Small injection moulding shops want their presses to run unattended. They need a take-out tool for the end of a robot's vertical arm. It enters the open mould, takes the moulding and its sprue, lifts both out, turns them from facing the mould to facing down, and releases them separately.

The robot's maker sells the tool from a catalogue, so one tool has to suit many moulds. A setter must adapt it by hand with ordinary keys and without drilling. The robot's controller must know which way the tool is turned and whether it holds a sprue. The tool works inside the robot's guarded cell.

| Need | Target or limit |
|---|---|
| Volume | 300 a year |
| Moulding | 0.5 kg, lifted at 2 g |
| Turn | 90°, each end within 2° of square, in 1 s at most |
| Pick-up points | settable from 100 to 200 mm apart across the tool |
| Uneven mouldings | faces up to 8 mm different in depth |
| Sprue | 4 to 8 mm thick, held with at least 15 N; depth settable over 25 mm |
| Room below the robot's arm | 500 mm |
| Room between tie bars | must be settable to pass 270 mm |
| Room in the mould opening | 260 mm, tubes included |
| Mass | 2.3 kg |
| Life | 1 million cycles between overhauls |
| Robot's mounting face | four M6 screws on 48 × 38 mm |
| Supply | air at 0.4 to 0.6 MPa, vacuum at −60 kPa, 24 V DC |
| Connections | 4 and 6 mm air tubes, 6 mm vacuum tube, 3-pin M8 leads |
| Shop's own accessories | at least five free M5 threads |

## Design

## What 2 g does to half a kilogram

Lifting at 2 g loads the moulding with three times its weight: 0.5 × 3 × 9.81 = 14.7 N. The turning axis feels it most with the tool level. The moulding then hangs about 175 mm out, which gives 0.86 N·m at rest. The turning parts, about 1.4 kg at some 73 mm, add about 1.0 N·m. That makes 1.86 N·m at rest and 5.6 N·m at 2 g. With all holders at the arms' lower ends the moulding hangs about 215 mm out, and 2 g asks about 6.4 N·m.

The second case is the mould. Sprung pick-ups pressed home push the tool away from its upright stop.

## Holding many shapes

| Choice | At the limits | Verdict |
|---|---|---|
| Fixed plate drilled for each mould | needs drilling | out |
| Two 22 mm cups | 2 × 13 N × friction 0.5 = 13 N, below 14.7 N | out |
| Two 12 mm and two 22 mm cups | 34 N × 0.5 = 17 N | out: twice the load is usual |
| Four 25 mm cups | 4 × 16 N × 0.5 = 32 N | chosen; each needs a flat spot of 25 mm |

The cups sit on two slotted arms, which hang from the crossbar of a T-plate. One M5 screw from behind clamps each arm's slide and swivel together. Each cup holder slides in its arm's 12.4 mm slot and is held by a thin nut. The arms bend back 10°, and the gripper dips by the same angle, so that all of them face nearly the same way.

Each holder is a spring plunger with 14 mm of travel. With the arms splayed 14°, the lower cups stand back in the upright pose by 2.2% of the distance between an arm's holders. At the widest 154 mm that is 3.4 mm, and a bend 0.5° out adds 1.3 mm. Where the lower face is the deeper one, a difference of 8 mm therefore asks for 12.7 mm; 9 mm of travel would miss it by 3.7 mm.

The plunger's spring gives 2.4 N out and 6.3 N home. Four pressed home at about 176 mm ask 4.4 N·m of the wrist.

## Turning without a motor in the mould

| Choice | Size for 5.6 N·m at 0.4 MPa | Verdict |
|---|---|---|
| Single-vane rotary actuator on the axis | a vane from 8 to 25 mm radius must be 50 mm wide | fills the place of the lever, low in the mould |
| Cylinder and crank | bore 32, stroke 40, just short | chosen; lies mostly inside the column |

The cylinder hangs on a 10 mm pin in a bay in the column and swings with a 27.5 mm crank, so its rod takes hardly any side load. A stroke of 38.9 mm gives 90°.

- **Level:** it pulls with 346 N at 0.5 MPa on a lever of 19.7 mm, which gives 6.8 N·m.
- **Upright:** it pushes with 402 N on 19.2 mm, which gives 7.7 N·m. At 0.4 MPa that falls to 6.2 N·m, still above the plungers' 4.4, or 5.4 with the holders at the arms' ends.
- **Bore 25 on the same crank:** with a 10 mm rod it pulls 206 N, or 4.1 N·m, and fails.

The lever turns on two PTFE-lined bushes and an 8 mm pin. At 0.6 MPa the cylinder's 483 N press the tool on its upright stop with 483 × 19.2/31 = 300 N. That stop stands outside the left bush, which then carries about 480 N, or 480/(8 × 8.5) = 7 N/mm².

A padded screw stops the tool upright, and the piston's own end stops it level. Both can be adjusted. Upright, the T-plate leans back 9°, and its top stands 3.2 mm clear of the column.

## A sprue gripper with one air line

A 16 mm piston closes two jaws, and a spring opens them. The spring takes 26 to 35 N of the piston's force but saves a second tube across the wrist.

| Linkage | Force on an 8 mm sprue at the tips, 0.4 MPa, before friction |
|---|---|
| 45° wedge | 24.6 N × 28/47 = 15 N |
| Toggle links, 22 mm between pins | 24.6 N × 47.7/47 = 25 N |

The wedge has nothing left for friction, so the toggle wins. The jaws open to 25 mm at their tips. The paddles thicken toward the heel, so they shut nearly flat.

The tips are the piston's only forward stop. A 0.5 mm orifice in the air elbow therefore limits the jaws' speed. The gripper slides 30 mm under its bracket, led by two dowels in a groove.

A ring magnet travels with the piston. A 4 mm sprue at the tips stops the piston 2.5 mm short of its full travel, so a sensor with a taught window can tell a sprue from empty jaws.

## Pieces for 300 a year

This volume doesn't justify casting tools. The pieces are cut from stock.

| Pieces | Material | Process and what it asks |
|---|---|---|
| Column, rail, lever, vacuum block | 6061-T6 | milled; cutter radii in pockets |
| Flip bracket | 6061-T6 | sawn from angle, milled |
| T-plate | 7075-T6 | milled in one set-up |
| Gripper body | 6061-T6 | milled and bored; bores cut 0.03 over for hard anodising |
| Arms, gripper bracket, service bracket | 5052-H32 | laser-cut, one bend each; the arms' bends within 0.5° |
| Pivot pin, gripper rod | stainless 303 | turned, ground where they run |
| Gripper piston, holder sleeves and stems | brass C360 | turned; holders from hexagon bar |
| End cap; jaw spacers | 6061-T6; phosphor bronze | turned |
| Crosshead; jaws | C45; 42CrMo4 | milled |
| Toggle links | stainless 304 | laser-cut, holes reamed |
| Springs | spring steel | coiled |

Cylinder, swivel flange, rod end, bushes, hardened pins, seals, cups, fittings and switches are bought to common sizes, so a shop can replace them.

## Getting air and signals past the wrist

All the robot's lines end on one bracket on the column's left wall: four tube unions and three M8 feed-throughs. Two switches in the cylinder's slots report upright and level. The third signal is the sprue sensor.

The tubes for gripper and vacuum pass a clip, then cross the turning axis along it, so they mostly twist. A block behind the crossbar splits the vacuum four ways.

On the column's right side a rail has eight M5 threads. Two of them hold the rail, which leaves six free.

## Putting it together

1. Screw the rail on from inside the bay, through a window in the left wall.
2. Join cylinder, rod end and lever on the bench, lay them in from the back, and push both pins in from the left.
3. Fit the upright stop and the service bracket, which also keeps the cylinder's pin in.
4. Build gripper, T-plate and arms as one tool. Fix it to the lever with two M5 screws, driven through two 14 mm holes in the T-plate.
5. Lay tubes and leads, set the stops, and teach the sprue sensor.

For service, the same two screws free the tool from the lever once its lines are off. The gripper's piston comes out behind a circlip and cap after its rod is unscrewed.

## Check against the brief

| Target | Verdict |
|---|---|
| 300 a year | not shown: no piece needs casting tools, but machine hours and cost must be worked out |
| 0.5 kg at 2 g, wrist | missed at 0.4 MPa: 5.4 N·m against 5.6, or 6.4 with all holders at the arms' ends; 6.8 N·m at 0.5 MPa passes that by only 6%, before friction. The cylinder must grow to bore 40: even with a 16 mm rod it pulls 422 N at 0.4 MPa, or 8.3 N·m. Column, bushes and stop must be worked out for it |
| 0.5 kg at 2 g, cups | to be tested: 32 N of friction against 14.7 N, where twice the load is usual. All four cups must sit on flat spots of 25 mm |
| 90° within 2° | met: 1° at each end, 1.8° with the arms splayed 14° and their bends 0.5° out |
| Turn in 1 s | to be tested: 38.9 mm at 50 mm/s is 0.8 s |
| Pick-ups 100 to 200 mm apart | met: 75 mm to beyond 200 mm |
| 8 mm difference in depth | met with the arms splayed up to 14°: 8 + 3.4 + 1.3 = 12.7 mm of the plungers' 14 mm; a wider splay leaves less |
| Sprue held with 15 N | to be tested: 25 N before friction at 0.4 MPa |
| Sprue depth over 25 mm | met: 30 mm |
| 500 mm below the arm | met: about 460 mm at most, tubes included |
| Passes 270 mm | met: about 235 mm with the arms splayed 14°; wider settings can exceed it |
| 260 mm in the mould | met: about 235 mm over the tube's loop |
| 2.3 kg | missed: about 2.7 kg estimated, and the larger cylinder adds to it. Question to the buyer: how much more than 2.3 kg can the robot's arm carry? |
| 1 million cycles | to be tested on bushes, seals, springs, cups and the twisting tubes |
| Mounting face, connections | met: four M6 on 48 × 38 mm; two 4 mm and two 6 mm unions, three 3-pin M8 feed-throughs |
| Supply | missed for the wrist's load at 0.4 MPa, until the larger cylinder is on; the gripper's 25 N is reckoned at 0.4 MPa, the cups' 16 N each at −60 kPa, and the sensors take 24 V |
| Five free M5 threads | met: six |
| Set by hand, no drilling | met: 4 mm key for the arms, 16 and 17 mm spanners for the holders, 7 mm for the gripper |

The wrist has no lock. Without air the tool sinks and the jaws open, so the robot's supply needs a check valve and a soft start. A sinking tool can catch a setter's hand, so the cylinder's lower port must also get a pilot-operated check valve, with a hand release for the trapped air. With the tool level, the gripper's back end stands less than 10 mm behind the speed controller on that port, so the valve's place and its pilot tube must be worked out with the larger cylinder. The model that follows has neither of the two yet; both, and the buyer's answer on mass, hold up its release. Until the larger cylinder is on, a moulding near 0.5 kg should be moved gently.

Weak spots that stay open:
- All cups share one vacuum line, so one cup off the moulding weakens the rest. Each cup's line needs a vacuum check valve, which isn't in the model yet.
- A single screw holds each arm, and a knock can shift it. The torque at which it slips must be worked out.
- A plain elbow must never replace the one with the orifice. The port needs a label that says so.
- The upright stop must not be set further back, or the T-plate can strike the column. It needs a label too.

design.py (build123d, millimetres) builds the pieces and their assembly, and ends with product, the parts list, where each made piece names the folder of its shop programs. Its other words: bodies: what moves as one, the first standing still; joins: how the copies of a body hold; joints: a tree, each at 0 in the pose drawn; stops: copies that meet at the end of a range; loops: pins that close a linkage; springs: their two ends; cables: drawn only; order: each copy with the way it comes from, and how far; show: about six seconds of the product at work; stands: false if it is held, hung or bolted down; mounted: what a wall, door or bench holds; part_of: the larger machine; yearly: how many are made in a year; spec: the ratings, loads, sizes and flows of such a product; drives: what moves each axis; tools: tool points with their payload. Part 1 of 2:

FILE: design.py
"""Take-out tool for an injection moulding robot: flip wrist, T-plate, two slotted arms with four cups, sprue gripper."""

import math

from build123d import *


# ---------------------------------------------------------------- standards
G18 = 9.73  # G1/8 port, ISO 228
PITCH = {2: 0.4, 3: 0.5, 4: 0.7, 5: 0.8, 6: 1, 8: 1.25, G18: 0.907, 10: 1, 12: 1, 14: 1}
TAP_DRILL = {3: 2.5, 4: 3.3, 5: 4.2, 6: 5, G18: 8.8}
CLEAR = {3: 3.4, 4: 4.5, 5: 5.5, 6: 6.6}
CSK_D = {3: 6.72, 5: 11.2}  # heads of ISO 10642
RUN_OUT = 2.5  # pitches of drilled hole under a blind thread
POINT = 0.3  # height of a 118 degree drill point, in diameters
REAM_STOCK = 0.2
RUN_FIT = PRESS_FIT = 0.03  # reamed hole over, or under, a bought pin
LEAD_IN, PIN_LEAD = 0.5, 0.3  # chamfers on bores and on small seats
COAT_ROOM = 0.03  # by which hard anodising closes a bore
DIP = 10  # gripper and cups point this far below the T-plate's normal

# ---------------------------------------------------------------- column, about the flip axis
AXIS_BACK, AXIS_UP = 37.5, 52  # flip axis from the T-plate's face and lower edge
HANG = 190.2  # the T-plate's lower edge above the lowest barb, which reaches just below the arms' tips
COL_W, COL_FRONT, COL_BACK, COL_TOP = 60, -11, 39, 192
FOOT_Z, FOOT_BACK, SCOOP_Z, SCOOP_R = 3, 11, 66.5, 115
FORK_W, FORK_ROOF = 35, 70
FORK_R = 3.5  # corners of the fork's roof
EAR_R, EAR_OUT = 9, 27.5
HOST_HOLES = [(x, y) for x in (-24, 24) for y in (COL_FRONT + 6, COL_BACK - 6)]  # M6 on 48 x 38, for the host's arm
HOST_DEPTH = 12
PIVOT_D, PIVOT_END, PIVOT_RUN_OUT, PIVOT_RELIEF = 8, 24.5, 0.8, 9.5  # the pin ends blind in the right ear
PIVOT_SCREW_X = -22.5  # set screw under the left ear
BAY_W, BAY_Z, BAY_FLOOR, BAY_R = 49, (49, 154), -8, 6.5  # bay for the wrist's cylinder, open to the back
NICHE_W, LOFT_W, LOFT_Z = 26.2, 38, (170, 188)  # its neck, which holds the cylinder's eye, and the hollow over it
CYLINDER_PIVOT, CYLINDER_PIN_D, CYLINDER_PIN_L = (17.5, 162), 10, 55  # the pin ends blind in the right wall
STOP_X, STOP_Z, STOP_DEPTH = -(COL_W + FORK_W) / 4, 31, 17  # stop for the upright pose, square to the flip bracket
STOP_SEAT, STOP_SEAT_TOP, STOP_SEAT_R = -12, 43, 5  # its seat in the left prong
STOP_L, STOP_AF, STOP_HEAD, STOP_PAD_D, STOP_PAD = 20, 10, 4, 9.5, 2
TIE_SCREW, TIE_TILT = (8, 45), 25  # P-clips on the left prong, and the slant of the tubes in them
RAIL_W, RAIL_L, RAIL_Y, RAIL_PITCH, RAIL_N = 12, 105, 2, 13.5, 8
RAIL_Z = SCOOP_Z + RAIL_L / 2
RAIL_HOLES = [(k - (RAIL_N - 1) / 2) * RAIL_PITCH for k in range(RAIL_N)]
RAIL_SCREW_Z = [RAIL_Z + RAIL_HOLES[k] for k in (1, -3)]  # screwed from the bay
HATCH_W, HATCH_Y, HATCH_Z = 32, RAIL_Y - BAY_R, (74, 146)  # window in the left wall for these screws and their key

# ---------------------------------------------------------------- wrist drive
FLIP = 90
STOP_EARLY = 1  # the stop's pad is met so far before the cups stand square, and has room to give before the T-plate reaches the column
UPRIGHT, LEVEL = STOP_EARLY - DIP, STOP_EARLY - DIP + FLIP  # the ends of the flip: cups toward the mould, and cups down
CRANK = 27.5  # it swings evenly about the horizontal
CYL_W, CYL_L, CYL_CORNER, CYL_END = 47, 84, 4.7, 16.4  # compact cylinder of bore 32 and stroke 40, ISO 21287
CYL_HOLES, CYL_TAP = [(x, y) for x in (-16.25, 16.25) for y in (-16.25, 16.25)], 12
CYL_PORT_Z, CYL_PORT_DEPTH = (CYL_END / 2 - CYL_L, -CYL_END / 2), 7.5  # rod side and piston side, from the rear face
CYL_SLOT_X, CYL_SWITCH_Z = 10.5, (-61, -22)  # middles of the switches: upright on the left, level on the right
SLOT_MOUTH, SLOT_LIP, SLOT_W, SLOT_DEPTH = 3.2, 1.2, 6.35, 4.4  # T-slot for cylinder switches
ROD_D, ROD_OUT, ROD_AF, ROD_THREAD, ROD_TAP, ROD_NUT = 12, 7, 10, 8, 14, (13, 4)
SWIVEL_W, SWIVEL_T, SWIVEL_SEAT, SWIVEL_L, EYE_W, EYE_R = 45, 10, 5.5, 22, 26, 10  # swivel flange, ISO 15552 MP4
# Rod end, ISO 12240-4, series K
ROD_END_D = 8  # bore in the ball (H7)
ROD_END_TH = 8  # thread
ROD_END_PITCH = 1.25  # thread pitch
ROD_END_B = 12  # ball width
ROD_END_C = 9  # eye width
ROD_END_HEAD = 24  # eye diameter
ROD_END_BALL = 15.88  # ball diameter
ROD_END_H = 42  # ball's centre to the end of the stud
ROD_END_TL = 25  # thread length
LINK_PIN_D = ROD_END_D


def crank(flip):
    """The crank pin's place at that angle of the flip, and the way to it from the cylinder's pivot."""
    pin = Vector(CRANK, 0).rotate(Axis.Z, flip - (UPRIGHT + LEVEL) / 2)
    return (pin.X, pin.Y), pin - Vector(*CYLINDER_PIVOT)


CRANK_PIN, CYL_REACH = crank(0)
CYL_LEAN = math.degrees(math.atan2(CYL_REACH.X, -CYL_REACH.Y))
WRIST_STROKE = [CYL_REACH.length - crank(flip)[1].length for flip in (UPRIGHT, LEVEL)]  # the rod is screwed on to its rod end until the tool is level with the piston home
LEVER_W, HUB_W, HUB_R, CRANK_R, LEVER_THROAT, LINK_GAP = 22, 32.7, 10, 8, 9, ROD_END_B + 0.1
PAD_Z, PAD_DEPTH, LEVER_TAP = (-14, 20), 16, 12
BUSH_BORE, BUSH_D, BUSH_L, BUSH_FLANGE, BUSH_WALL = 8, 10, 9.5, 15, 1  # ISO 3547, for a housing H7 and a shaft f7
PIVOT_L, PIVOT_NECK_D, PIVOT_NECK, PIVOT_PULL = EAR_OUT + PIVOT_END, 7, 4, 7  # neck for the set screw; M4 thread to draw the pin

# ---------------------------------------------------------------- T-plate, from the middle of its lower front edge
PLATE_T, BAR_L, BAR_H, POST_W, POST_H, PLATE_R, PLATE_FILLET = 6, 180, 30, 65, 160, 3, 10
BAR_SLOT_L, BAR_SLOT_W, BAR_SLOT_Z = 164, 5.5, BAR_H / 2
TOP_SLOT_X, TOP_SLOT_Z, TOP_SLOT_L, TOP_SLOT_W = 10, 143, 23, 6.6
SIDE_X, SIDE_Z = 25, (35, 55, 75)
FRONT_SCREW, BACK_SCREW = (SIDE_X, SIDE_Z[1]), (-SIDE_X, SIDE_Z[1])  # the second has a hexagon head, which a spanner reaches from the left in any pose
SIDE_HOLES = [(x, z) for x in (-SIDE_X, SIDE_X) for z in SIDE_Z if (x, z) != BACK_SCREW]
ACCESS_D, ACCESS_Z = 14, (45, 65)
TONGUE_HOLES = [(x, 28) for x in (-8, 8)]
DOWELS, DOWEL_D, DOWEL_L, DOWEL_IN = [(x, 82) for x in (-16, 16)], 4, 10, 3
DOWEL_REAM, DOWEL_DRILL = 3.8, 4.4  # depths of their blind holes

# ---------------------------------------------------------------- flip bracket, in the T-plate's frame
ANGLE_W, ANGLE_T, ANGLE_LOW, ANGLE_TOP, LEG_T, LEG_END = POST_W, 7, 24, 89, 5, 43
LEG_HOLES = [(x, y) for x in (-24.5, 24.5) for y in (17, 37)]  # spare M5 holes
SEAT_D, SEAT_DEPTH = 12.5, 1  # spot face under the rear screw
NOTCH_W, NOTCH_DEPTH = 21, 6
KEY_DEPTH, KEY_W, KEY_LOW = 1.5, LEVER_W + 0.1, 30  # groove that locates the lever
WINDOW_W, WINDOW_TOP, WINDOW_DEPTH, WINDOW_R = 28, 35.5, 8, 3.5  # room for the gripper bracket's tongue
PAD_Y = PLATE_T + ANGLE_T - KEY_DEPTH - AXIS_BACK

# ---------------------------------------------------------------- gripper bracket, from its outer corner
HANGER_T, HANGER_R, HANGER_DROP, HANGER_L, HANGER_CUT = 3.42, 4.5, 28.2, 75, 11
HANGER_TOP, TONGUE_W, TONGUE_TOP = 22, 25, 34  # heights on the T-plate
HANGER_SLOT_W, HANGER_SLOT_FROM = 5, 25
BLOCK_HOLES = [(x, 6) for x in (-7, 7)]  # on the T-plate's grid

# ---------------------------------------------------------------- gripper, from the middle between the jaws' pivots
GRIP_AHEAD = 18.5  # pivots ahead of the bracket's corner
GRIP_W, GRIP_H, GRIP_FRONT, GRIP_BACK, NOSE_W, NOSE_L = 42, 26, -8, 140, 24, 13
MOUTH_H, MOUTH_END = 19, 34
THROAT_H, THROAT_END = 14.8, 56
GRIP_SLOT_X, GRIP_SLOT_END = 12, 92
GRIP_SLIDE = 30  # set back so far, the jaws' tips lie 15 behind the cups' lips; right forward they stand 15 before them
MOUNT_X, LOCATOR_Y, LOCATOR_DEPTH = 8, 86, 3  # the body's two spare dowel holes lie under the slots' ends
GUIDE_X, GUIDE_Y, GUIDE_L = -16, (76, 86), 6  # two dowels in the bracket
GUIDE_W, GUIDE_DEPTH = DOWEL_D + 0.1, 3  # the groove in which they lead the gripper and end its travel
MOUNT_Y, MOUNT_WASHER = 55, (9, 4.3, 0.8)  # two M4 clamp screws, their tips behind the toggle links
GRIP_BORE, GRIP_BORE_END, GRIP_BORE_DRILL = 16 + COAT_ROOM, 76, 15.5
GRIP_ENTRY_D, GRIP_ENTRY_Y = 17.2, 126.5  # wider mouth, so that the seal passes the port untouched
CAP_BORE, CAP_SEAT, CAP_D, CAP_L, CAP_NOSE_D = 19 + COAT_ROOM, 131.5, 18.95, 5.9, 10
CLIP_BORE, CLIP_GROOVE_D, CLIP_GROOVE, CLIP_T = 20, 21, 1.1, 1  # DIN 472, 20 x 1; the cap's seal passes its groove untouched
SEAL_LEAD, SEAL_LEAD_ANGLE = 0.45, 30  # lead-ins for both O-rings
GRIP_PORT_Y, GRIP_PORT_DEPTH, GRIP_PORT_HOLE, VENT_Y, VENT_D = 129, 8.5, 3, 88, 2
GRIP_PORT_DRILL = 10  # the port's floor is flat, which leaves a wall to the cap's seat
SENSOR_Y = 107.5  # the middle of the magnet's travel
LEAD_SCREW, LEAD_SCREW_DEPTH = (72, 0), 8  # clip for the sensor's lead on the left side
JAW_X, JAW_OPEN, JAW_SWING, JAW_PIN_D = 8, 9, 15, 3
JAW_T, JAW_HUB_R, TAIL_PIN, TAIL_R = 9, 6.5, (12.5, 28.5), 4.5
PADDLE_IN, PADDLE_OUT, PADDLE_FROM, PADDLE_TO, PADDLE_CUT = -3, 2, -12, -48, 2.5
PADDLE_HEEL = -6.2  # the paddles thicken inward toward the heel, so that they shut on 1 mm there as their tips meet
RIB_TIP, RIB_OUT, RIB_FROM, NECK_OUT = 3.5, 4.6, -21, 2.5
RELIEF_Y, RELIEF_R, RELIEF_DEPTH = -19, 4, 1.1
SPACER_D, SPACER_BORE, SPACER_L = 6, 3.1, 4.9
TOGGLE_L, TOGGLE_W, TOGGLE_T, TOGGLE_GAP, TOGGLE_PIN_L = 22, 7, 2.28, 0.22, 14
CROSS_X, CROSS_R, CROSS_BACK, CROSS_NECK, CROSS_TAP = 4, 4, 12, 10, 8.5
PUSH_D, PUSH_L, PUSH_THREAD, PUSH_ENDS = BUSH_BORE - RUN_FIT, 55, 5, (7, 7)
PUSH_DRILL = 10  # depth of the holes for the rod's ends in crosshead and piston
PLUG_D, PLUG_L, PLUG_BOSS_D, PLUG_BOSS, PLUG_TAP, PLUG_SEAL_Z = 15.7, 9.5, 12, 5, 8.5, 6.8  # gripper piston
BAND, BAND_GROOVE, PLUG_BAND_Z = (16, 13, 2.5), 2.65, 2.8  # its guide ring, which keeps the brass off the bore
DRIVER_SLOT = (1.6, 1.5)
GRIP_SEAL, CAP_SEAL, SMALL_GROOVE = (12.5, 1.8), (16, 1.8), 2.15  # O-rings, bore and cord; width of their grooves
GRIP_SEAL_ROOT = 12.8  # squeezes the sliding ring by a tenth
GRIP_MAGNET = (12, 8, 5)
MAGNET_SEAT = (GRIP_MAGNET[1] - 0.2, GRIP_MAGNET[2] + 0.5)  # diameter and length of the rod's neck in the magnet
GRIP_SPRING = dict(wire=1.2, outer=14.8, active_coils=10, free_length=70)  # 26 N open, 35 N shut


def toggle(swing):
    """The right jaw's tail pin and the crosshead's place when the jaws have shut by swing degrees."""
    tail = Vector(JAW_X, 0) + Vector(*TAIL_PIN).rotate(Axis.Z, JAW_OPEN - swing)
    return tail, tail.Y + math.sqrt(TOGGLE_L**2 - (tail.X - CROSS_X) ** 2)


TAIL, CROSS_Y = toggle(0)
GRIP_STROKE = CROSS_Y - toggle(JAW_SWING)[1]
TOGGLE_LEAN = math.degrees(math.asin((TAIL.X - CROSS_X) / TOGGLE_L))
PLUG_Y = CROSS_Y + CROSS_BACK + PUSH_L
CAP_NOSE = CAP_SEAT - (PLUG_Y + PLUG_L + PLUG_BOSS)
SPRING_SEAT_Y = GRIP_BORE_END + BUSH_WALL

# ---------------------------------------------------------------- arms, from the clamp screw
ARM_X, ARM_SPLAY, ARM_W, ARM_R = 55, 14, 24, 7
ARM_T = 9.53
ARM_HEAD, ARM_UPPER, ARM_BEND_R, ARM_LOWER = 11, 37.5, 15, 170
ARM_SLOT_W, ARM_SLOT_TOP, ARM_SLOT_END = 12.4, 13.5, 164
HOLDER_AT = (69, 149)  # down from the bend
BARB_TURN = {"right": (30, 210), "left": (30, 270)}  # upper and lower holder

# ---------------------------------------------------------------- cup holders, from the arm's front face
PLUNGE = 14  # 8 for uneven mouldings, 3.4 for the arms' splay, 1.3 for their bends, and some to spare
HEX_BAR, SLEEVE_AF = 14.287, 15.875  # stem and sleeve, 9/16 and 5/8 inch across flats
SLEEVE_THREAD, SLEEVE_FLANGE, SLEEVE_L, SLEEVE_THREAD_L = 12, 2.5, 25.5, 14.5
SLEEVE_BORE, SLEEVE_FLOOR, SLEEVE_GUIDE = 9, 1.5, 5
NUT_AF, NUT_H = 17, 4
HEAD_L, HEAD_Z, BARREL_D = 9.5, SLEEVE_FLANGE + PLUNGE, 8.95
BARREL_END, TAIL_D, TAIL_OVER, ECLIP_D, ECLIP_T, ECLIP_GROOVE = -1.5, 4.95, 2.5, 4, 0.7, 0.75
NIPPLE_D, NIPPLE_L, COLLAR_D, COLLAR_L, AIR_D = 4, 3, 5.2, 2.5, 2.5
BARB_TAP, BARB_DRILL = 5.1, 7.5
CUP_D, CUP_L, CUP_HOLE = 25, 11, 3.6  # the cup's neck stretches over the nipple
CUP_Z = HEAD_Z + HEAD_L
PORT_AT = HEAD_Z + HEAD_L / 2
CUP_SPRING = dict(wire=0.6, outer=8.4, active_coils=10, free_length=31)  # 2.4 N out, 6.3 N home
CUP_SPRING_L = BARREL_END + SLEEVE_L - SLEEVE_FLOOR

# ---------------------------------------------------------------- air and signals
BLOCK_W, BLOCK_D, BLOCK_LOW, BLOCK_TOP, GALLERY_Z, GALLERY_Y = 26, 25, -9, ANGLE_LOW - 0.3, -2, (5.5, 16.5)  # under a knock its top props the gripper on the flip bracket's leg
PROP_W, PROP_FROM, PROP_R = 10, 9.5, 6.5
BLOCK_TAP, BLOCK_SCREW_DEPTH = 5.5, 8
SHELF_T, SHELF_R, SHELF_Z, SHELF_TOP = 2.28, 2.5, 120, 172  # service bracket on the column's left wall; it also keeps the cylinder's pin in
SHELF_Y, SHELF_OUT, SHELF_CUT, SHELF_SLANT = (0, 80), 59, 30, (51, 51)
SHELF_SCREWS, SHELF_SCREW_DEPTH = [(y, 165) for y in (6, 30)], 9
SHELF_ROWS, PANEL_PLAY = (16.5, 36, 51), 0.3  # out from the wall, with room for a socket wrench on each nut
UNION_AT = [(y, SHELF_ROWS[0]) for y in (41.5, 63.5)]  # gripper, vacuum
WRIST_UNION_AT = [(y, SHELF_ROWS[1]) for y in (55.5, 72)]  # level, upright
SOCKET_AT = [(39, SHELF_ROWS[1]), (63, SHELF_ROWS[2]), (22.5, SHELF_ROWS[0])]  # upright, level, sprue
UNION, WRIST_UNION = (6, 14, 17, 4), (4, 10, 12, 3)  # tube, thread, across flats, nut's height
UNION_HEAD, UNION_L = 10, 22
SOCKET_THREAD, SOCKET_L, SOCKET_FLANGE, SOCKET_TOP = 10, 12, 3, 11
M8_THREAD, M8_CORE, M8_DEEP, M8_PINS = 8, 5.4, 7, [(-1.47, 0.85), (1.47, 0.85), (0, -1.7)]  # IEC 61076-2-104, A-coded
M8_PLUG_L, LEAD_D = 26, 3
SWITCH_L, SWITCH_SCREW_X = 24, 9
ELBOW_AXIS, ELBOW_REACH = 17, 18
ORIFICE_D, ORIFICE_L = 0.5, 1  # fixed throttle in the elbow's stud: it sets the jaws' speed both ways
CONTROLLER_TURN, CONTROLLER_AXIS, CONTROLLER_REACH = (-70, -165), 11, 25  # lower and upper one, from upright
BARB_L, FEED_BARB_L = 12, 18
TIE_W, TIE_T, TIE_BEND, TIE_HOLE, TIE_EDGE = 10, 1.2, 1, 4.4, 5  # P-clips
TIE_D, TIE_REACH, LEAD_REACH = 12, 14, 9.5  # the loop for two tubes; from a loop's middle to its screw
TIE_LEGS = 2 * TIE_T + 0.2

LOW = (Align.CENTER, Align.CENTER, Align.MIN)
HIGH = (Align.CENTER, Align.CENTER, Align.MAX)
X, Y, Z = Vector(1, 0, 0), Vector(0, 1, 0), Vector(0, 0, 1)


# ================================================================ features
def facing(at, out):
    """A place at a point, with its z axis along out."""
    return Plane(origin=at, z_dir=out).location


def bored(places, d, depth):
    """Flat-bottomed holes under the places."""
    with Locations(*places):
        Cylinder(d / 2, depth, align=HIGH, mode=Mode.SUBTRACT)


def drilled(places, d, depth):
    """Holes that end in the drill's point."""
    bored(places, d, depth)
    with Locations(*[p * Pos(0, 0, -depth) * Rot(180, 0, 0) for p in places]):
        Cone(d / 2, 0, POINT * d, align=LOW, mode=Mode.SUBTRACT)


def tapped(places, m, depth, drill_depth=None):
    """Blind threads, with their run-out."""
    bored(places, m, depth)
    drilled(places, TAP_DRILL[m], drill_depth or depth + RUN_OUT * PITCH[m])


def sunk(places, d, wide, deep=None):
    """Chamfers or countersinks on holes of d."""
    with Locations(*places):
        Cone(d / 2, d / 2 + wide, deep or wide, align=HIGH, mode=Mode.SUBTRACT)


def pin_holes(places, d, depth):
    """Reamed holes with a lead-in."""
    bored(places, d, depth)
    sunk(places, d, PIN_LEAD)


def section(points):
    """Half a section through the z axis, from points (radius, z)."""
    return Face(Wire.make_polygon([(r, 0, z) for r, z in points]))


def belt(circles):
    """The outline drawn taut round circles (x, y, radius) that are listed anticlockwise."""
    spans = []
    for (ax, ay, ar), (bx, by, br) in zip(circles, circles[1:] + circles[:1]):
        out = math.atan2(by - ay, bx - ax) - math.acos((ar - br) / math.hypot(bx - ax, by - ay))
        normal = Vector(math.cos(out), math.sin(out))
        spans.append((Vector(ax, ay) + normal * ar, Vector(bx, by) + normal * br))
    edges = []
    for (start, end), (following, _) in zip(spans, spans[1:] + spans[:1]):
        edges.append(Edge.make_line(start, end))
        if (following - end).length > 1e-6:
            edges.append(Edge.make_tangent_arc(end, end - start, following))
    return Face(Wire(edges))


def bent_strip(radius, thickness, angle, before, after):
    """Side view of a sheet that comes down the y axis and bends toward +x; the bend's centre is the origin."""
    turned = lambda x, y: Vector(x, y).rotate(Axis.Z, angle)
    inner, outer = -radius, -radius - thickness
    with BuildSketch() as strip:
        with BuildLine():
            Polyline((inner, 0), (inner, before), (outer, before), (outer, 0))
            CenterArc((0, 0), -outer, 180, angle)
            Polyline(turned(outer, 0), turned(outer, -after), turned(inner, -after), turned(inner, 0))
            CenterArc((0, 0), -inner, 180, angle)
        make_face()
    return strip.sketch


def switch_slot(plane, length):
    """A T-slot under the plane, from its origin along its x axis."""
    for width, top in ((SLOT_MOUTH, 0), (SLOT_W, SLOT_LIP)):
        shape = plane * Pos(length / 2, 0, -top) * Face(belt([(-length / 2, 0, width / 2), (length / 2, 0, width / 2)]).outer_wire())
        extrude(shape, amount=SLOT_DEPTH - top, dir=-plane.z_dir, mode=Mode.SUBTRACT)


def hexagon(across, low, high, bevel=False):
    """A hexagon on the z axis with its corners on x."""
    flat = Face(Wire.make_polygon([Vector(across / math.sqrt(3), 0, low).rotate(Axis.Z, 60 * k) for k in range(6)]))
    extrude(flat, amount=high - low, dir=Z)
    if bevel:
        r, far = across / 2 - 0.1, across
        for z, way in ((low, 1), (high, -1)):
            revolve(section([(r, z), (far, z), (far, z + way * (far - r) * math.tan(math.radians(30)))]), Axis.Z, mode=Mode.SUBTRACT)


def groove(d, width, z, far):
    """A ring groove between the diameters d and far, about the height z."""
    revolve(section([(d / 2, z - width / 2), (far / 2, z - width / 2), (far / 2, z + width / 2), (d / 2, z + width / 2)]), Axis.Z, mode=Mode.SUBTRACT)


# ================================================================ column and wrist drive
STOPPED = Rot(UPRIGHT, 0, 0)
STOP_HOLE = STOPPED * facing((STOP_X, STOP_SEAT, STOP_Z), -Y)


def make_column():
    with BuildPart() as column:
        with BuildSketch(Plane.YZ):
            with BuildLine():
                Polyline((FOOT_BACK, FOOT_Z), (COL_FRONT, FOOT_Z), (COL_FRONT, COL_TOP), (COL_BACK, COL_TOP), (COL_BACK, SCOOP_Z))
                RadiusArc((COL_BACK, SCOOP_Z), (FOOT_BACK, FOOT_Z), -SCOOP_R)
            make_face()
        extrude(amount=COL_W / 2, both=True)
        with BuildSketch(Plane.YZ):  # ears
            Circle(EAR_R)
            Rectangle(2 * EAR_R, EAR_R, align=(Align.CENTER, Align.MIN))
        extrude(amount=EAR_OUT, both=True)
        with BuildSketch(Plane.XZ):  # fork
            with Locations((0, FORK_ROOF)):
                RectangleRounded(FORK_W, 2 * FORK_ROOF, FORK_R, align=(Align.CENTER, Align.MAX))
        extrude(amount=COL_W, both=True, mode=Mode.SUBTRACT)
        with BuildSketch(Plane.XZ.offset(-COL_BACK)):  # bay, neck and loft
            with Locations((0, BAY_Z[0])):
                RectangleRounded(BAY_W, BAY_Z[1] - BAY_Z[0], BAY_R, align=(Align.CENTER, Align.MIN))
            with Locations((0, BAY_Z[1])):
                Rectangle(NICHE_W, sum(LOFT_Z) / 2 - BAY_Z[1], align=(Align.CENTER, Align.MIN))
            with Locations((0, LOFT_Z[0])):
                RectangleRounded(LOFT_W, LOFT_Z[1] - LOFT_Z[0], BAY_R, align=(Align.CENTER, Align.MIN))
        extrude(amount=COL_BACK - BAY_FLOOR, mode=Mode.SUBTRACT)
        with BuildSketch(Plane.YZ):  # seat of the stop, and window
            with Locations(Rot(0, 0, UPRIGHT) * Pos(STOP_SEAT, STOP_SEAT_TOP)):
                RectangleRounded(COL_W, COL_W, STOP_SEAT_R, align=(Align.MAX, Align.MAX))
            with Locations((HATCH_Y, HATCH_Z[0])):
                RectangleRounded(HATCH_W, HATCH_Z[1] - HATCH_Z[0], BAY_R, align=Align.MIN)
        extrude(amount=-COL_W / 2, mode=Mode.SUBTRACT)
        left = lambda points: [facing((-COL_W / 2, y, z), -X) for y, z in points]
        bored(left([(0, 0)]), PIVOT_RELIEF, COL_W / 2 - EAR_OUT)
        for place, d, length in ((facing((-EAR_OUT, 0, 0), -X), PIVOT_D, PIVOT_L), (*left([CYLINDER_PIVOT]), CYLINDER_PIN_D + RUN_FIT, CYLINDER_PIN_L + PIN_LEAD)):
            pin_holes([place], d, length)
            bored([place], round(d - REAM_STOCK, 1), length + PIVOT_RUN_OUT)
        bored([facing((PIVOT_SCREW_X, 0, -EAR_R), -Z)], 4, EAR_R)
        bored(left([TIE_SCREW]), 4, COL_W / 2)
        rail_screws = [facing((BAY_W / 2, RAIL_Y, z), -X) for z in RAIL_SCREW_Z]
        bored(rail_screws, CLEAR[5], COL_W)
        sunk(rail_screws, CLEAR[5], (CSK_D[5] - CLEAR[5]) / 2)
        tapped([Pos(x, y, COL_TOP) for x, y in HOST_HOLES], 6, HOST_DEPTH)
        tapped([STOP_HOLE], 6, STOP_DEPTH)
        tapped(left(SHELF_SCREWS), 4, SHELF_SCREW_DEPTH)
    return column.part


def make_rail():
    with BuildPart() as rail:
        Box(RAIL_W, RAIL_W, RAIL_L)
        bored([facing((RAIL_W / 2, 0, z), X) for z in RAIL_HOLES], 5, RAIL_W)
    return rail.part


PIVOT_NECK_Z = PIVOT_END - PIVOT_SCREW_X


def make_pivot_pin():
    with BuildPart() as pin:
        Cylinder((PIVOT_D - RUN_FIT) / 2, PIVOT_L, align=LOW)
        chamfer(pin.edges().filter_by(GeomType.CIRCLE), LEAD_IN)
        groove(PIVOT_NECK_D, PIVOT_NECK, PIVOT_NECK_Z, PIVOT_D)
        tapped([Pos(0, 0, PIVOT_L)], 4, PIVOT_PULL)
    return pin.part


def make_lever():
    outline = belt([(PAD_Y, PAD_Z[1], 0), (PAD_Y, PAD_Z[0], 0), (*CRANK_PIN, CRANK_R), (0, 0, HUB_R + 0.5), (PAD_Y + PAD_DEPTH, PAD_Z[1] - 4, 4)])
    with BuildPart() as lever:
        extrude(Plane.YZ * outline, amount=LEVER_W / 2, both=True)
        Cylinder(HUB_R, HUB_W, rotation=(0, 90, 0))
        with Locations((0, LEVER_THROAT, 0)):  # fork for the rod end
            Box(LINK_GAP, CRANK, 4 * CRANK, align=(Align.CENTER, Align.MIN, Align.CENTER), mode=Mode.SUBTRACT)
        ends = [facing(X * side * HUB_W / 2, X * side) for side in (1, -1)]
        bored(ends[:1], BUSH_D, HUB_W)
        sunk(ends, BUSH_D, BUSH_WALL)
        pin_holes([facing((LEVER_W / 2, *CRANK_PIN), X)], LINK_PIN_D - PRESS_FIT, LEVER_W)
        tapped([facing((0, PAD_Y, z - AXIS_UP), -Y) for z in ACCESS_Z], 5, LEVER_TAP)
    return lever.part


# ================================================================ what the wrist carries
def make_flip_bracket():
    back, half = PLATE_T + ANGLE_T, NOTCH_W / 2
    with BuildPart() as bracket:
        with BuildSketch(Plane.YZ):
            Polygon((PLATE_T, ANGLE_LOW), (LEG_END, ANGLE_LOW), (LEG_END, ANGLE_LOW + LEG_T), (back, ANGLE_LOW + LEG_T), (back, ANGLE_TOP), (PLATE_T, ANGLE_TOP), align=None)
        extrude(amount=ANGLE_W / 2, both=True)
        with BuildSketch(Plane.XY.offset(ANGLE_LOW)) as notch:  # clears the crank
            Polygon((half, LEG_END), (-half, LEG_END), (NOTCH_DEPTH - half, LEG_END - NOTCH_DEPTH), (half - NOTCH_DEPTH, LEG_END - NOTCH_DEPTH), align=None)
            fillet(notch.vertices().group_by(Axis.Y)[0], WINDOW_R)
        extrude(amount=LEG_T, mode=Mode.SUBTRACT)
        with BuildSketch(Plane.XZ.offset(-PLATE_T)):
            with Locations((0, WINDOW_TOP)):
                RectangleRounded(WINDOW_W, WINDOW_TOP, WINDOW_R, align=(Align.CENTER, Align.MAX))
        extrude(amount=-WINDOW_DEPTH, mode=Mode.SUBTRACT)
        with Locations((0, back, KEY_LOW)):
            Box(KEY_W, KEY_DEPTH, ANGLE_TOP, align=(Align.CENTER, Align.MAX, Align.MIN), mode=Mode.SUBTRACT)
        front = lambda points: [facing((x, PLATE_T, z), -Y) for x, z in points]
        lever_screws = front((0, z) for z in ACCESS_Z)
        bored(lever_screws, CLEAR[5], ANGLE_T)
        sunk(lever_screws, CLEAR[5], (CSK_D[5] - CLEAR[5]) / 2)
        bored(front(SIDE_HOLES), 6, ANGLE_T)
        bored(front([BACK_SCREW]), CLEAR[6], ANGLE_T)
        bored([facing((BACK_SCREW[0], back, BACK_SCREW[1]), Y)], SEAT_D, SEAT_DEPTH)
        pin_holes(front(DOWELS), DOWEL_D - PRESS_FIT, ANGLE_T)
        bored([Pos(x, y, ANGLE_LOW + LEG_T) for x, y in LEG_HOLES], 5, LEG_T)
    return bracket.part


def make_t_plate():
    with BuildPart() as plate:
        with BuildSketch(Plane.XZ) as outline:
            Rectangle(BAR_L, BAR_H, align=(Align.CENTER, Align.MIN))
            Rectangle(POST_W, POST_H, align=(Align.CENTER, Align.MIN))
            inner = [v for v in outline.vertices() if abs(v.Y - BAR_H) < 0.01 and abs(v.X) < POST_W]
            outer = [v for v in outline.vertices() if v not in inner]
            fillet(inner, PLATE_FILLET)
            fillet([v for v in outline.vertices() if any((v.center() - o.center()).length < 0.01 for o in outer)], PLATE_R)
            with Locations((0, BAR_SLOT_Z)):
                SlotOverall(BAR_SLOT_L, BAR_SLOT_W, mode=Mode.SUBTRACT)
            with Locations((-TOP_SLOT_X, TOP_SLOT_Z), (TOP_SLOT_X, TOP_SLOT_Z)):
                SlotOverall(TOP_SLOT_L, TOP_SLOT_W, rotation=90, mode=Mode.SUBTRACT)
        extrude(amount=-PLATE_T)
        back = lambda points: [facing((x, PLATE_T, z), Y) for x, z in points]
        bored(back((0, z) for z in ACCESS_Z), ACCESS_D, PLATE_T)
        bored(back(SIDE_HOLES), CLEAR[6], PLATE_T)
        bored(back([BACK_SCREW]), 6, PLATE_T)
        bored(back(TONGUE_HOLES), 4, PLATE_T)
        pin_holes(back(DOWELS), DOWEL_D + RUN_FIT, DOWEL_REAM)
        bored(back(DOWELS), DOWEL_D - REAM_STOCK, DOWEL_DRILL)
    return plate.part


HANGER_TANGENT = (HANGER_R + HANGER_T) * math.tan(math.radians((90 + DIP) / 2))  # from the corner to each end of the bend
HANGER_SLOT_TO = LOCATOR_Y - GRIP_AHEAD
HANGER_DOWELS = [Rot(DIP, 0, 0) * Pos(GUIDE_X, y - GRIP_AHEAD, HANGER_T) for y in GUIDE_Y]


def make_gripper_bracket():
    top = HANGER_DROP + TONGUE_TOP
    side = bent_strip(HANGER_R, HANGER_T, 90 + DIP, top - HANGER_TANGENT, HANGER_L - HANGER_TANGENT)
    shelf = Plane.XY.rotated((DIP, 0, 0))
    with BuildPart() as bracket:
        extrude(Plane.YZ * Pos(HANGER_R + HANGER_T, HANGER_TANGENT) * side, amount=POST_W / 2, both=True)
        with BuildSketch(Plane.XZ):  # shoulders beside the tongue
            with Locations(*[(way * (TONGUE_W + POST_W) / 2, HANGER_DROP + HANGER_TOP) for way in (-1, 1)]):
                RectangleRounded(POST_W, POST_W, 2, align=(Align.CENTER, Align.MIN))
        extrude(amount=-HANGER_T, mode=Mode.SUBTRACT)
        with BuildSketch(shelf):
            with Locations((-POST_W / 2, HANGER_L), (POST_W / 2, HANGER_L)):
                RegularPolygon(HANGER_CUT, 4)
            with Locations(*[(x, (HANGER_SLOT_FROM + HANGER_SLOT_TO) / 2) for x in (-MOUNT_X, MOUNT_X)]):
                SlotCenterToCenter(HANGER_SLOT_TO - HANGER_SLOT_FROM, HANGER_SLOT_W, rotation=90)
        extrude(amount=HANGER_T, mode=Mode.SUBTRACT)
        front = lambda points: [facing((x, 0, HANGER_DROP + z), -Y) for x, z in points]
        bored(front(TONGUE_HOLES), CLEAR[4], HANGER_T)
        bored(front(BLOCK_HOLES), CLEAR[3], HANGER_T)
        sunk(front(BLOCK_HOLES), CLEAR[3], (CSK_D[3] - CLEAR[3]) / 2)
        pin_holes(HANGER_DOWELS, DOWEL_D - PRESS_FIT, HANGER_T)
    return bracket.part


def make_vacuum_block():
    with BuildPart() as block:
        with Locations((0, 0, BLOCK_LOW)):
            Box(BLOCK_W, BLOCK_D, BLOCK_TOP - BLOCK_LOW, align=(Align.CENTER, Align.MIN, Align.MIN))
        with BuildSketch(Plane.XZ):  # shoulders beside the prop
            with Locations(*[(way * (PROP_W + BLOCK_W) / 2, PROP_FROM) for way in (-1, 1)]):
                RectangleRounded(BLOCK_W, BLOCK_W, PROP_R, align=(Align.CENTER, Align.MIN))
        extrude(amount=-BLOCK_D, mode=Mode.SUBTRACT)
        outlets = [facing((way * BLOCK_W / 2, y, GALLERY_Z), X * way) for way in (-1, 1) for y in GALLERY_Y]
        inlet = [facing((0, BLOCK_D, GALLERY_Z), Y)]
        bored(outlets + inlet, 5, BLOCK_TAP)
        bored(outlets, TAP_DRILL[5], BLOCK_W / 2)
        drilled(inlet, TAP_DRILL[5], BLOCK_D - GALLERY_Y[0])
        tapped([facing((x, 0, z), -Y) for x, z in BLOCK_HOLES], 3, BLOCK_SCREW_DEPTH)
    return block.part


def make_service_bracket():
    reach, (front, back) = SHELF_R + SHELF_T, SHELF_Y
    side = bent_strip(SHELF_R, SHELF_T, 90, SHELF_TOP - SHELF_Z - reach, SHELF_OUT - reach)
    with BuildPart() as bracket:
        extrude(Plane.YZ.offset(front) * Pos(reach, reach) * side, amount=back - front, dir=X)
        with BuildSketch():
            for places, m in ((UNION_AT, UNION[1]), (WRIST_UNION_AT, WRIST_UNION[1]), (SOCKET_AT, SOCKET_THREAD)):
                with Locations(*places):
                    Circle((m + PANEL_PLAY) / 2)
            Polygon((front, SHELF_OUT), (front, SHELF_OUT - SHELF_SLANT[1]), (front + SHELF_SLANT[0], SHELF_OUT), align=None)
        extrude(amount=SHELF_T, mode=Mode.SUBTRACT)
        with BuildSketch(Plane.XZ):
            with Locations(*[(y, z - SHELF_Z) for y, z in SHELF_SCREWS]):
                Circle(CLEAR[4] / 2)
            with Locations((back, SHELF_TOP - SHELF_Z)):
                RegularPolygon(SHELF_CUT, 4)
        extrude(amount=-SHELF_T, mode=Mode.SUBTRACT)
    return bracket.part


# ================================================================ gripper
CLIP_Y = CAP_SEAT + CAP_L
MOUNT_HOLES, LOCATORS = ([(x, y) for x in (-MOUNT_X, MOUNT_X)] for y in (MOUNT_Y, LOCATOR_Y))
GUIDE_GROOVE = (GUIDE_X, (sum(GUIDE_Y) - GRIP_SLIDE) / 2)


def make_gripper_body():
    w, h, nose = GRIP_W / 2, GRIP_H / 2, NOSE_W / 2
    with BuildPart() as body:
        with BuildSketch():
            Polygon((-nose, GRIP_FRONT), (nose, GRIP_FRONT), (w, GRIP_FRONT + NOSE_L), (w, GRIP_BACK), (-w, GRIP_BACK), (-w, GRIP_FRONT + NOSE_L), align=None)
        extrude(amount=h, both=True)
        with BuildSketch(Plane.YZ):  # room for jaws and toggle
            SlotCenterToCenter(2 * MOUTH_END, MOUTH_H)
            SlotCenterToCenter(2 * THROAT_END, THROAT_H)
        extrude(amount=w, both=True, mode=Mode.SUBTRACT)
        back = [facing((0, GRIP_BACK, 0), Y)]
        floor = [facing((0, GRIP_BORE_END, 0), Y)]
        bored(floor, BUSH_D, GRIP_BORE_END - THROAT_END)
        sunk(floor, BUSH_D, BUSH_WALL, 2 * POINT * BUSH_WALL)
        bored(back, GRIP_BORE, GRIP_BACK - GRIP_BORE_END)
        bored(back, GRIP_ENTRY_D, GRIP_BACK - GRIP_ENTRY_Y)
        bored(back, CAP_BORE, GRIP_BACK - CAP_SEAT)
        bored(back, CLIP_BORE, GRIP_BACK - CLIP_Y)
        bored([facing((0, CLIP_Y + CLIP_GROOVE, 0), Y)], CLIP_GROOVE_D, CLIP_GROOVE)
        sunk(back, CLIP_BORE, LEAD_IN)
        for y, d in ((CLIP_Y, CAP_BORE), (GRIP_ENTRY_Y, GRIP_BORE)):
            sunk([facing((0, y, 0), Y)], d, SEAL_LEAD, SEAL_LEAD / math.tan(math.radians(SEAL_LEAD_ANGLE)))
        port = [facing((-w, GRIP_PORT_Y, 0), -X)]
        bored(port, G18, GRIP_PORT_DEPTH)
        bored(port, TAP_DRILL[G18], GRIP_PORT_DRILL)
        bored(port, GRIP_PORT_HOLE, w)
        bored([facing((-w, VENT_Y, 0), -X)], VENT_D, w)
        pin_holes([Pos(x, 0, h) for x in (-JAW_X, JAW_X)], JAW_PIN_D - PRESS_FIT, GRIP_H)
        bored([Pos(x, y, h) for x, y in MOUNT_HOLES], 4, h)
        tapped([facing((-w, *LEAD_SCREW), -X)], 4, LEAD_SCREW_DEPTH)
        drilled([Pos(x, y, h) for x, y in LOCATORS], DOWEL_D, LOCATOR_DEPTH)
        with BuildSketch(Plane.XY.offset(h)):  # groove for the bracket's dowels
            with Locations(GUIDE_GROOVE):
                SlotOverall(GUIDE_Y[1] - GUIDE_Y[0] + GRIP_SLIDE + DOWEL_D, GUIDE_W, rotation=90)
        extrude(amount=-GUIDE_DEPTH, mode=Mode.SUBTRACT)
        for x in (-GRIP_SLOT_X, GRIP_SLOT_X):
            for way in (1, -1):
                switch_slot(Plane((x, GRIP_BACK, way * h), x_dir=-Y, z_dir=Z * way), GRIP_BACK - GRIP_SLOT_END)
    return body.part


def make_jaw():
    h = GRIP_H / 2
    tip, heel = Vector(PADDLE_IN, PADDLE_TO), Vector(PADDLE_HEEL, PADDLE_FROM)
    seat = heel + (tip - heel) * (RELIEF_Y - PADDLE_FROM) / (PADDLE_TO - PADDLE_FROM) + X * (RELIEF_DEPTH - RELIEF_R)
    tail = belt([(0, 0, JAW_HUB_R), (*TAIL_PIN, TAIL_R)])
    neck = belt([(PADDLE_HEEL, PADDLE_FROM, 0), (0, PADDLE_FROM, 0), (0, 0, JAW_HUB_R)])
    with BuildPart() as jaw:
        with BuildSketch() as lever:
            add([tail, neck])
            Polygon(heel, tip, (RIB_TIP, PADDLE_TO), (RIB_OUT, RIB_FROM), (NECK_OUT, 0), align=None)  # rib
            fillet(lever.vertices().sort_by_distance((NECK_OUT, -JAW_HUB_R))[0], RELIEF_R)
        extrude(amount=JAW_T / 2, both=True)
        with BuildSketch():  # paddle
            Polygon(heel, tip, (PADDLE_OUT, PADDLE_TO), (PADDLE_OUT, PADDLE_FROM), align=None)
        extrude(amount=h, both=True)
        with BuildSketch(Plane.YZ):  # its corners
            with Locations((PADDLE_TO, -h), (PADDLE_TO, h)):
                RegularPolygon(PADDLE_CUT, 4)
        extrude(amount=JAW_X, both=True, mode=Mode.SUBTRACT)
        bored([Pos(seat + Z * h)], 2 * RELIEF_R, GRIP_H)  # seat for a runner of 3.5 and more
        pin_holes([Pos(0, 0, JAW_T / 2), Pos(*TAIL_PIN, JAW_T / 2)], JAW_PIN_D + RUN_FIT, JAW_T)
    return jaw.part


def tube(outside, inside, length):
    with BuildPart() as ring:
        Cylinder(outside / 2, length, align=LOW)
        Cylinder(inside / 2, length, align=LOW, mode=Mode.SUBTRACT)
    return ring.part


def make_jaw_spacer():
    return tube(SPACER_D, SPACER_BORE, SPACER_L)


def make_toggle_link():
    with BuildPart() as link:
        with BuildSketch():
            with Locations((TOGGLE_L / 2, 0)):
                SlotCenterToCenter(TOGGLE_L, TOGGLE_W)
            with Locations((0, 0), (TOGGLE_L, 0)):
                Circle((JAW_PIN_D - PRESS_FIT) / 2, mode=Mode.SUBTRACT)
        extrude(amount=TOGGLE_T)
    return link.part


def make_crosshead():
    outline = belt([(-CROSS_X, 0, CROSS_R), (CROSS_X, 0, CROSS_R), (CROSS_NECK / 2, CROSS_BACK, 0), (-CROSS_NECK / 2, CROSS_BACK, 0)])
    with BuildPart() as head:
        extrude(outline, amount=JAW_T / 2, both=True)
        pin_holes([Pos(x, 0, JAW_T / 2) for x in (-CROSS_X, CROSS_X)], JAW_PIN_D + RUN_FIT, JAW_T)
        tapped([facing((0, CROSS_BACK, 0), Y)], PUSH_THREAD, CROSS_TAP, PUSH_DRILL)
    return head.part


def rod_end(d, m, end):
    """A piston rod's end from its tip inward, as (radius, distance from the tip): thread, relief and shoulder."""
    pitch = PITCH[m]
    root = m / 2 - 0.7 * pitch
    return [(root, 0), (m / 2, 0.7 * pitch), (m / 2, end - 1.5), (root, end - 1.5), (root, end), (d / 2 - LEAD_IN, end), (d / 2, end + LEAD_IN)]


def make_gripper_rod():
    low, high = PUSH_ENDS
    front = [(r, s - low) for r, s in rod_end(PUSH_D, PUSH_THREAD, low)]
    step = [(d / 2, PUSH_L - MAGNET_SEAT[1]) for d in (PUSH_D, MAGNET_SEAT[0])]
    rear = [(r, PUSH_L + high - s) for r, s in rod_end(MAGNET_SEAT[0], PUSH_THREAD, high)[::-1]]
    with BuildPart() as rod:
        revolve(section([(0, -low), *front, *step, *rear, (0, PUSH_L + high)]), Axis.Z)
    return rod.part


def gripper_piston_outline():
    r, boss, top, edge = PLUG_D / 2, PLUG_BOSS_D / 2, PLUG_L + PLUG_BOSS, PIN_LEAD
    return [(r - edge, 0), (r, edge), (r, PLUG_L - edge), (r - edge, PLUG_L), (boss, PLUG_L), (boss, top - edge), (boss - edge, top)]


def make_gripper_piston():
    top = PLUG_L + PLUG_BOSS
    with BuildPart() as piston:
        revolve(section([(0, 0), *gripper_piston_outline(), (0, top)]), Axis.Z)
        groove(GRIP_SEAL_ROOT, SMALL_GROOVE, PLUG_SEAL_Z, GRIP_BORE)
        groove(BAND[1], BAND_GROOVE, PLUG_BAND_Z, GRIP_BORE)
        tapped([Rot(180, 0, 0)], PUSH_THREAD, PLUG_TAP, PUSH_DRILL)
        with Locations((0, 0, top)):  # for a screwdriver
            Box(GRIP_BORE, *DRIVER_SLOT, align=HIGH, mode=Mode.SUBTRACT)
    return piston.part


def end_cap_outline():
    r, edge = CAP_D / 2, PIN_LEAD
    return [(CAP_NOSE_D / 2, -CAP_NOSE), (CAP_NOSE_D / 2, 0), (r - edge, 0), (r, edge), (r, CAP_L)]


def make_end_cap():
    with BuildPart() as cap:
        revolve(section([(0, -CAP_NOSE), *end_cap_outline(), (0, CAP_L)]), Axis.Z)
        groove(CAP_SEAL[0], SMALL_GROOVE, CAP_L / 2, CAP_BORE)
    return cap.part


def make_gripper_spring():
    return tube(GRIP_SPRING["outer"], GRIP_SPRING["outer"] - 2 * GRIP_SPRING["wire"], PLUG_Y - SPRING_SEAT_Y)


# ================================================================ arms and cup holders
BELOW_BEND = Pos(0, ARM_BEND_R, -ARM_UPPER) * Rot(DIP, 0, 0) * Pos(0, -ARM_BEND_R - ARM_T, 0)  # front face, at the bend's end


def make_arm():
    side = bent_strip(ARM_BEND_R, ARM_T, DIP, ARM_UPPER + ARM_HEAD, ARM_LOWER)
    upper, lower, r = Pos(0, -ARM_T, 0), BELOW_BEND, ARM_SLOT_W / 2
    with BuildPart() as arm:
        extrude(Plane.YZ * Pos(ARM_BEND_R, -ARM_UPPER) * side, amount=ARM_W / 2, both=True)
        corners = [e for e in arm.edges().filter_by(GeomType.LINE) if abs(e.length - ARM_T) < 0.01]
        fillet([e for e in corners if not -ARM_UPPER - ARM_BEND_R < e.center().Z < 0], ARM_R)
        ends = [upper * Pos(0, 0, -ARM_SLOT_TOP - r), lower * Pos(0, 0, r - ARM_SLOT_END)]
        bored([end * Rot(90, 0, 0) for end in ends], ARM_SLOT_W, ARM_T)
        run = bent_strip(ARM_BEND_R, ARM_T, DIP, ARM_UPPER - ARM_SLOT_TOP - r, ARM_SLOT_END - r)
        extrude(Plane.YZ * Pos(ARM_BEND_R, -ARM_UPPER) * run, amount=r, both=True, mode=Mode.SUBTRACT)
        bored([facing((0, 0, 0), Y)], 5, ARM_T)
    return arm.part


def sleeve_outline():
    r, edge = SLEEVE_THREAD / 2, 0.7 * PITCH[SLEEVE_THREAD]
    return [(r - edge, -SLEEVE_L), (r, edge - SLEEVE_L), (r, 0)]


def make_holder_sleeve():
    with BuildPart() as sleeve:
        hexagon(SLEEVE_AF, 0, SLEEVE_FLANGE)
        revolve(section([(0, -SLEEVE_L), *sleeve_outline(), (0, 0)]), Axis.Z)
        mouth = [Pos(0, 0, SLEEVE_FLANGE)]
        bored(mouth, SLEEVE_BORE, SLEEVE_FLANGE + SLEEVE_L - SLEEVE_FLOOR)
        bored(mouth, SLEEVE_GUIDE, SLEEVE_FLANGE + SLEEVE_L)
        sunk(mouth, SLEEVE_BORE, PIN_LEAD)
    return sleeve.part


STEM_END, NIPPLE_TOP = -SLEEVE_L - TAIL_OVER, CUP_Z + NIPPLE_L + COLLAR_L


def stem_outline():
    tail, barrel, edge = TAIL_D / 2, BARREL_D / 2, PIN_LEAD
    return [(tail - edge, STEM_END), (tail, STEM_END + edge), (tail, BARREL_END), (barrel - edge, BARREL_END), (barrel, BARREL_END + edge), (barrel, HEAD_Z)]


def nipple_outline():
    neck, collar = NIPPLE_D / 2, COLLAR_D / 2
    return [(neck, CUP_Z), (neck, CUP_Z + NIPPLE_L), (collar, CUP_Z + NIPPLE_L), (collar, NIPPLE_TOP - 1.5), (neck, NIPPLE_TOP)]


def make_holder_stem():
    with BuildPart() as stem:
        hexagon(HEX_BAR, HEAD_Z, CUP_Z)
        revolve(section([(0, STEM_END), *stem_outline(), (0, HEAD_Z)]), Axis.Z)
        revolve(section([(0, CUP_Z), *nipple_outline(), (0, NIPPLE_TOP)]), Axis.Z)
        groove(ECLIP_D, ECLIP_GROOVE, -SLEEVE_L - ECLIP_GROOVE / 2, BARREL_D)  # DIN 6799, size 4
        drilled([Pos(0, 0, NIPPLE_TOP)], AIR_D, NIPPLE_TOP - PORT_AT)
        port = [facing((0, HEX_BAR / 2, PORT_AT), Y)]
        bored(port, 5, BARB_TAP)
        drilled(port, TAP_DRILL[5], BARB_DRILL)
    return stem.part


def make_cup_spring():
    return tube(CUP_SPRING["outer"], CUP_SPRING["outer"] - 2 * CUP_SPRING["wire"], CUP_SPRING_L)


# ================================================================ bought parts
def vacuum_cup(outside):
    """A push-on cup, from its outer section (radius, z) between the holder's head and the lip."""
    neck, collar, lip = NIPPLE_D / 2, COLLAR_D / 2, outside[-1][0]
    inside = [(lip - 0.6, CUP_L), (AIR_D / 2 + 0.5, CUP_L - 2), (AIR_D / 2, CUP_L - 2), (AIR_D / 2, NIPPLE_L + COLLAR_L), (neck, NIPPLE_L + COLLAR_L),
              (collar, NIPPLE_L + COLLAR_L - 1.5), (collar, NIPPLE_L), (CUP_HOLE / 2, NIPPLE_L), (CUP_HOLE / 2, 0)]
    with BuildPart() as cup:
        revolve(section(outside + inside), Axis.Z)
    return cup.part


def make_cup():
    return vacuum_cup([(6, 0), (6, 1.5), (7.5, 2), (7.5, 4.5), (6.5, 7), (CUP_D / 2, 10.2), (CUP_D / 2, CUP_L)])

def shank(m, length):
    edge = 0.6 * PITCH[m]
    revolve(section([(0, 0), (m / 2, 0), (m / 2, edge - length), (m / 2 - edge, -length), (0, -length)]), Axis.Z)


def hex_socket(across, top, depth):
    flat = Face(Wire.make_polygon([Vector(across / math.sqrt(3), 0, top).rotate(Axis.Z, 60 * k) for k in range(6)]))
    extrude(flat, amount=depth, dir=-Z, mode=Mode.SUBTRACT)


def cap_screw(m, length):
    head, key = {5: (8.5, 4), 6: (10, 5)}[m]
    with BuildPart() as screw:
        Cylinder(head / 2, m, align=LOW)
        chamfer(screw.edges().sort_by(Axis.Z)[-1], m / 12)
        shank(m, length)
        hex_socket(key, m, 0.55 * m)
    return screw.part


def button_screw(length):
    with BuildPart() as screw:
        with BuildSketch(Plane.XZ):
            with BuildLine():
                Polyline((1.6, 2.2), (0, 2.2), (0, 0), (3.8, 0), (3.8, 0.33))
                RadiusArc((3.8, 0.33), (1.6, 2.2), -4.4)
            make_face()
        revolve(axis=Axis.Z)
        shank(4, length)
        hex_socket(2.5, 2.2, 1.3)
    return screw.part


def countersunk_screw(m, length):
    with BuildPart() as screw:
        shank(m, length)
        Cone(m / 2, CSK_D[m] / 2, (CSK_D[m] - m) / 2, align=HIGH)
        hex_socket({3: 2, 5: 3}[m], 0, 0.38 * m)
    return screw.part


def set_screw(m, length):
    with BuildPart() as screw:
        shank(m, length)
        hex_socket({2: 0.9, 4: 2, 5: 2.5}[m], 0, 0.39 * length)
    return screw.part


def nut(m, across, height):
    with BuildPart() as part:
        hexagon(across, 0, height, bevel=True)
        Cylinder(m / 2, height, align=LOW, mode=Mode.SUBTRACT)
    return part.part


def dowel(d, length):
    with BuildPart() as pin:
        Cylinder(d / 2, length, align=LOW)
        chamfer(pin.edges().filter_by(GeomType.CIRCLE), d / 10)
    return pin.part


def o_ring(bore, cord):
    with BuildPart() as ring:
        Torus((bore + cord) / 2, cord / 2)
    return ring.part


def make_bush():
    with BuildPart() as bush:
        Cylinder(BUSH_D / 2, BUSH_L - BUSH_WALL, align=HIGH)
        chamfer(bush.edges().sort_by(Axis.Z)[0], BUSH_WALL / 4)
        Cylinder(BUSH_FLANGE / 2, BUSH_WALL, align=LOW)
        Cylinder(BUSH_BORE / 2, 3 * BUSH_L, mode=Mode.SUBTRACT)
        fillet(bush.edges().group_by(Axis.Z)[-1].sort_by(SortBy.RADIUS)[0], 0.9 * BUSH_WALL)
    return bush.part


def make_wrist_cylinder():
    """From its rear face; the rod comes out below, and ports and switch slots look to +y."""
    half = CYL_W / 2
    with BuildPart() as body:
        with BuildSketch():
            RectangleRounded(CYL_W, CYL_W, CYL_CORNER)
        extrude(amount=-CYL_L)
        rear, front = [Pos(x, y) for x, y in CYL_HOLES], [facing((x, y, -CYL_L), -Z) for x, y in CYL_HOLES]
        bored(rear + front, 6, CYL_TAP)
        bored(rear, TAP_DRILL[6], CYL_L)
        bored([facing((0, half, z), Y) for z in CYL_PORT_Z], G18, CYL_PORT_DEPTH)
        bored([facing((0, 0, -CYL_L), -Z)], ROD_D + 0.1, CYL_L - CYL_END)
        for x in (-CYL_SLOT_X, CYL_SLOT_X):
            switch_slot(Plane((x, half, 0), x_dir=-Z, z_dir=Y), CYL_L)
    return body.part


ROD_TIP = -CYL_L - ROD_OUT


def make_cylinder_rod():
    with BuildPart() as rod:
        with Locations((0, 0, ROD_TIP)):
            Cylinder(ROD_D / 2, -ROD_TIP - CYL_END, align=LOW)
        with Locations(*[(0, side * (ROD_AF + ROD_D) / 2, ROD_TIP) for side in (1, -1)]):  # flats for a spanner
            Box(ROD_D, ROD_D, ROD_OUT - 1, align=LOW, mode=Mode.SUBTRACT)
        bored([facing((0, 0, ROD_TIP), -Z)], ROD_THREAD, ROD_TAP)
    return rod.part


def make_swivel_flange():
    with BuildPart() as flange:
        with BuildSketch():
            RectangleRounded(SWIVEL_W, SWIVEL_W, CYL_CORNER)
        extrude(amount=SWIVEL_T)
        with BuildSketch(Plane.YZ):  # eye
            with Locations((0, SWIVEL_L)):
                Circle(EYE_R)
                Rectangle(2 * EYE_R, SWIVEL_L, align=(Align.CENTER, Align.MAX))
                Circle(CYLINDER_PIN_D / 2 + RUN_FIT, mode=Mode.SUBTRACT)
        extrude(amount=EYE_W / 2, both=True)
        holes = [Pos(x, y, SWIVEL_T) for x, y in CYL_HOLES]
        bored(holes, CLEAR[6], SWIVEL_T)
        bored(holes, 11, SWIVEL_T - SWIVEL_SEAT)
    return flange.part


def make_rod_end_body():
    with BuildPart() as body:
        with Locations(Location((0, 0, 0), (90, 0, 0))):
            Cylinder(ROD_END_HEAD / 2, ROD_END_C)
        fillet(body.edges().filter_by(GeomType.CIRCLE), ROD_END_C * 0.15)
        with BuildSketch(Plane.XZ):  # half of the neck and stud, turned about z
            with BuildLine():
                Polyline((0, -ROD_END_BALL / 4 - ROD_END_HEAD / 4), (ROD_END_TH * 0.58, -ROD_END_BALL / 4 - ROD_END_HEAD / 4), (ROD_END_TH * 0.56, -ROD_END_HEAD / 2 - ROD_END_PITCH), (ROD_END_TH / 2, ROD_END_TL - ROD_END_H), (ROD_END_TH / 2, ROD_END_PITCH - ROD_END_H), (ROD_END_TH / 2 - ROD_END_PITCH * 0.7, -ROD_END_H), (0, -ROD_END_H), close=True)
            make_face()
        revolve(axis=Axis.Z)
        with Locations(Location((0, ROD_END_C / 2, 0), (90, 0, 0)), Location((0, -ROD_END_C / 2, 0), (90, 0, 0))):
            Cylinder(ROD_END_BALL * 0.35 + ROD_END_HEAD * 0.15, ROD_END_C * 0.1, mode=Mode.SUBTRACT)  # the race lies a little below the eye's faces
        Sphere(ROD_END_BALL / 2 + 0.03, mode=Mode.SUBTRACT)
    return body.part


def make_rod_end_ball():
    with BuildPart() as ball:
        Sphere(ROD_END_BALL / 2)
        Box(ROD_END_BALL, ROD_END_B, ROD_END_BALL, mode=Mode.INTERSECT)
        with Locations(Location((0, 0, 0), (90, 0, 0))):
            Cylinder(ROD_END_D / 2, ROD_END_B, mode=Mode.SUBTRACT)
    return ball.part


def make_cylinder_pin():
    with BuildPart() as pin:
        add(dowel(CYLINDER_PIN_D, CYLINDER_PIN_L))
        tapped([Pos(0, 0, CYLINDER_PIN_L)], 6, 12)
    return pin.part


def make_guide_ring():
    with BuildPart() as ring:
        add(tube(*BAND))
        Box(BAND[0], 1, BAND[2], align=(Align.MIN, Align.CENTER, Align.MIN), mode=Mode.SUBTRACT)  # split
    return ring.part
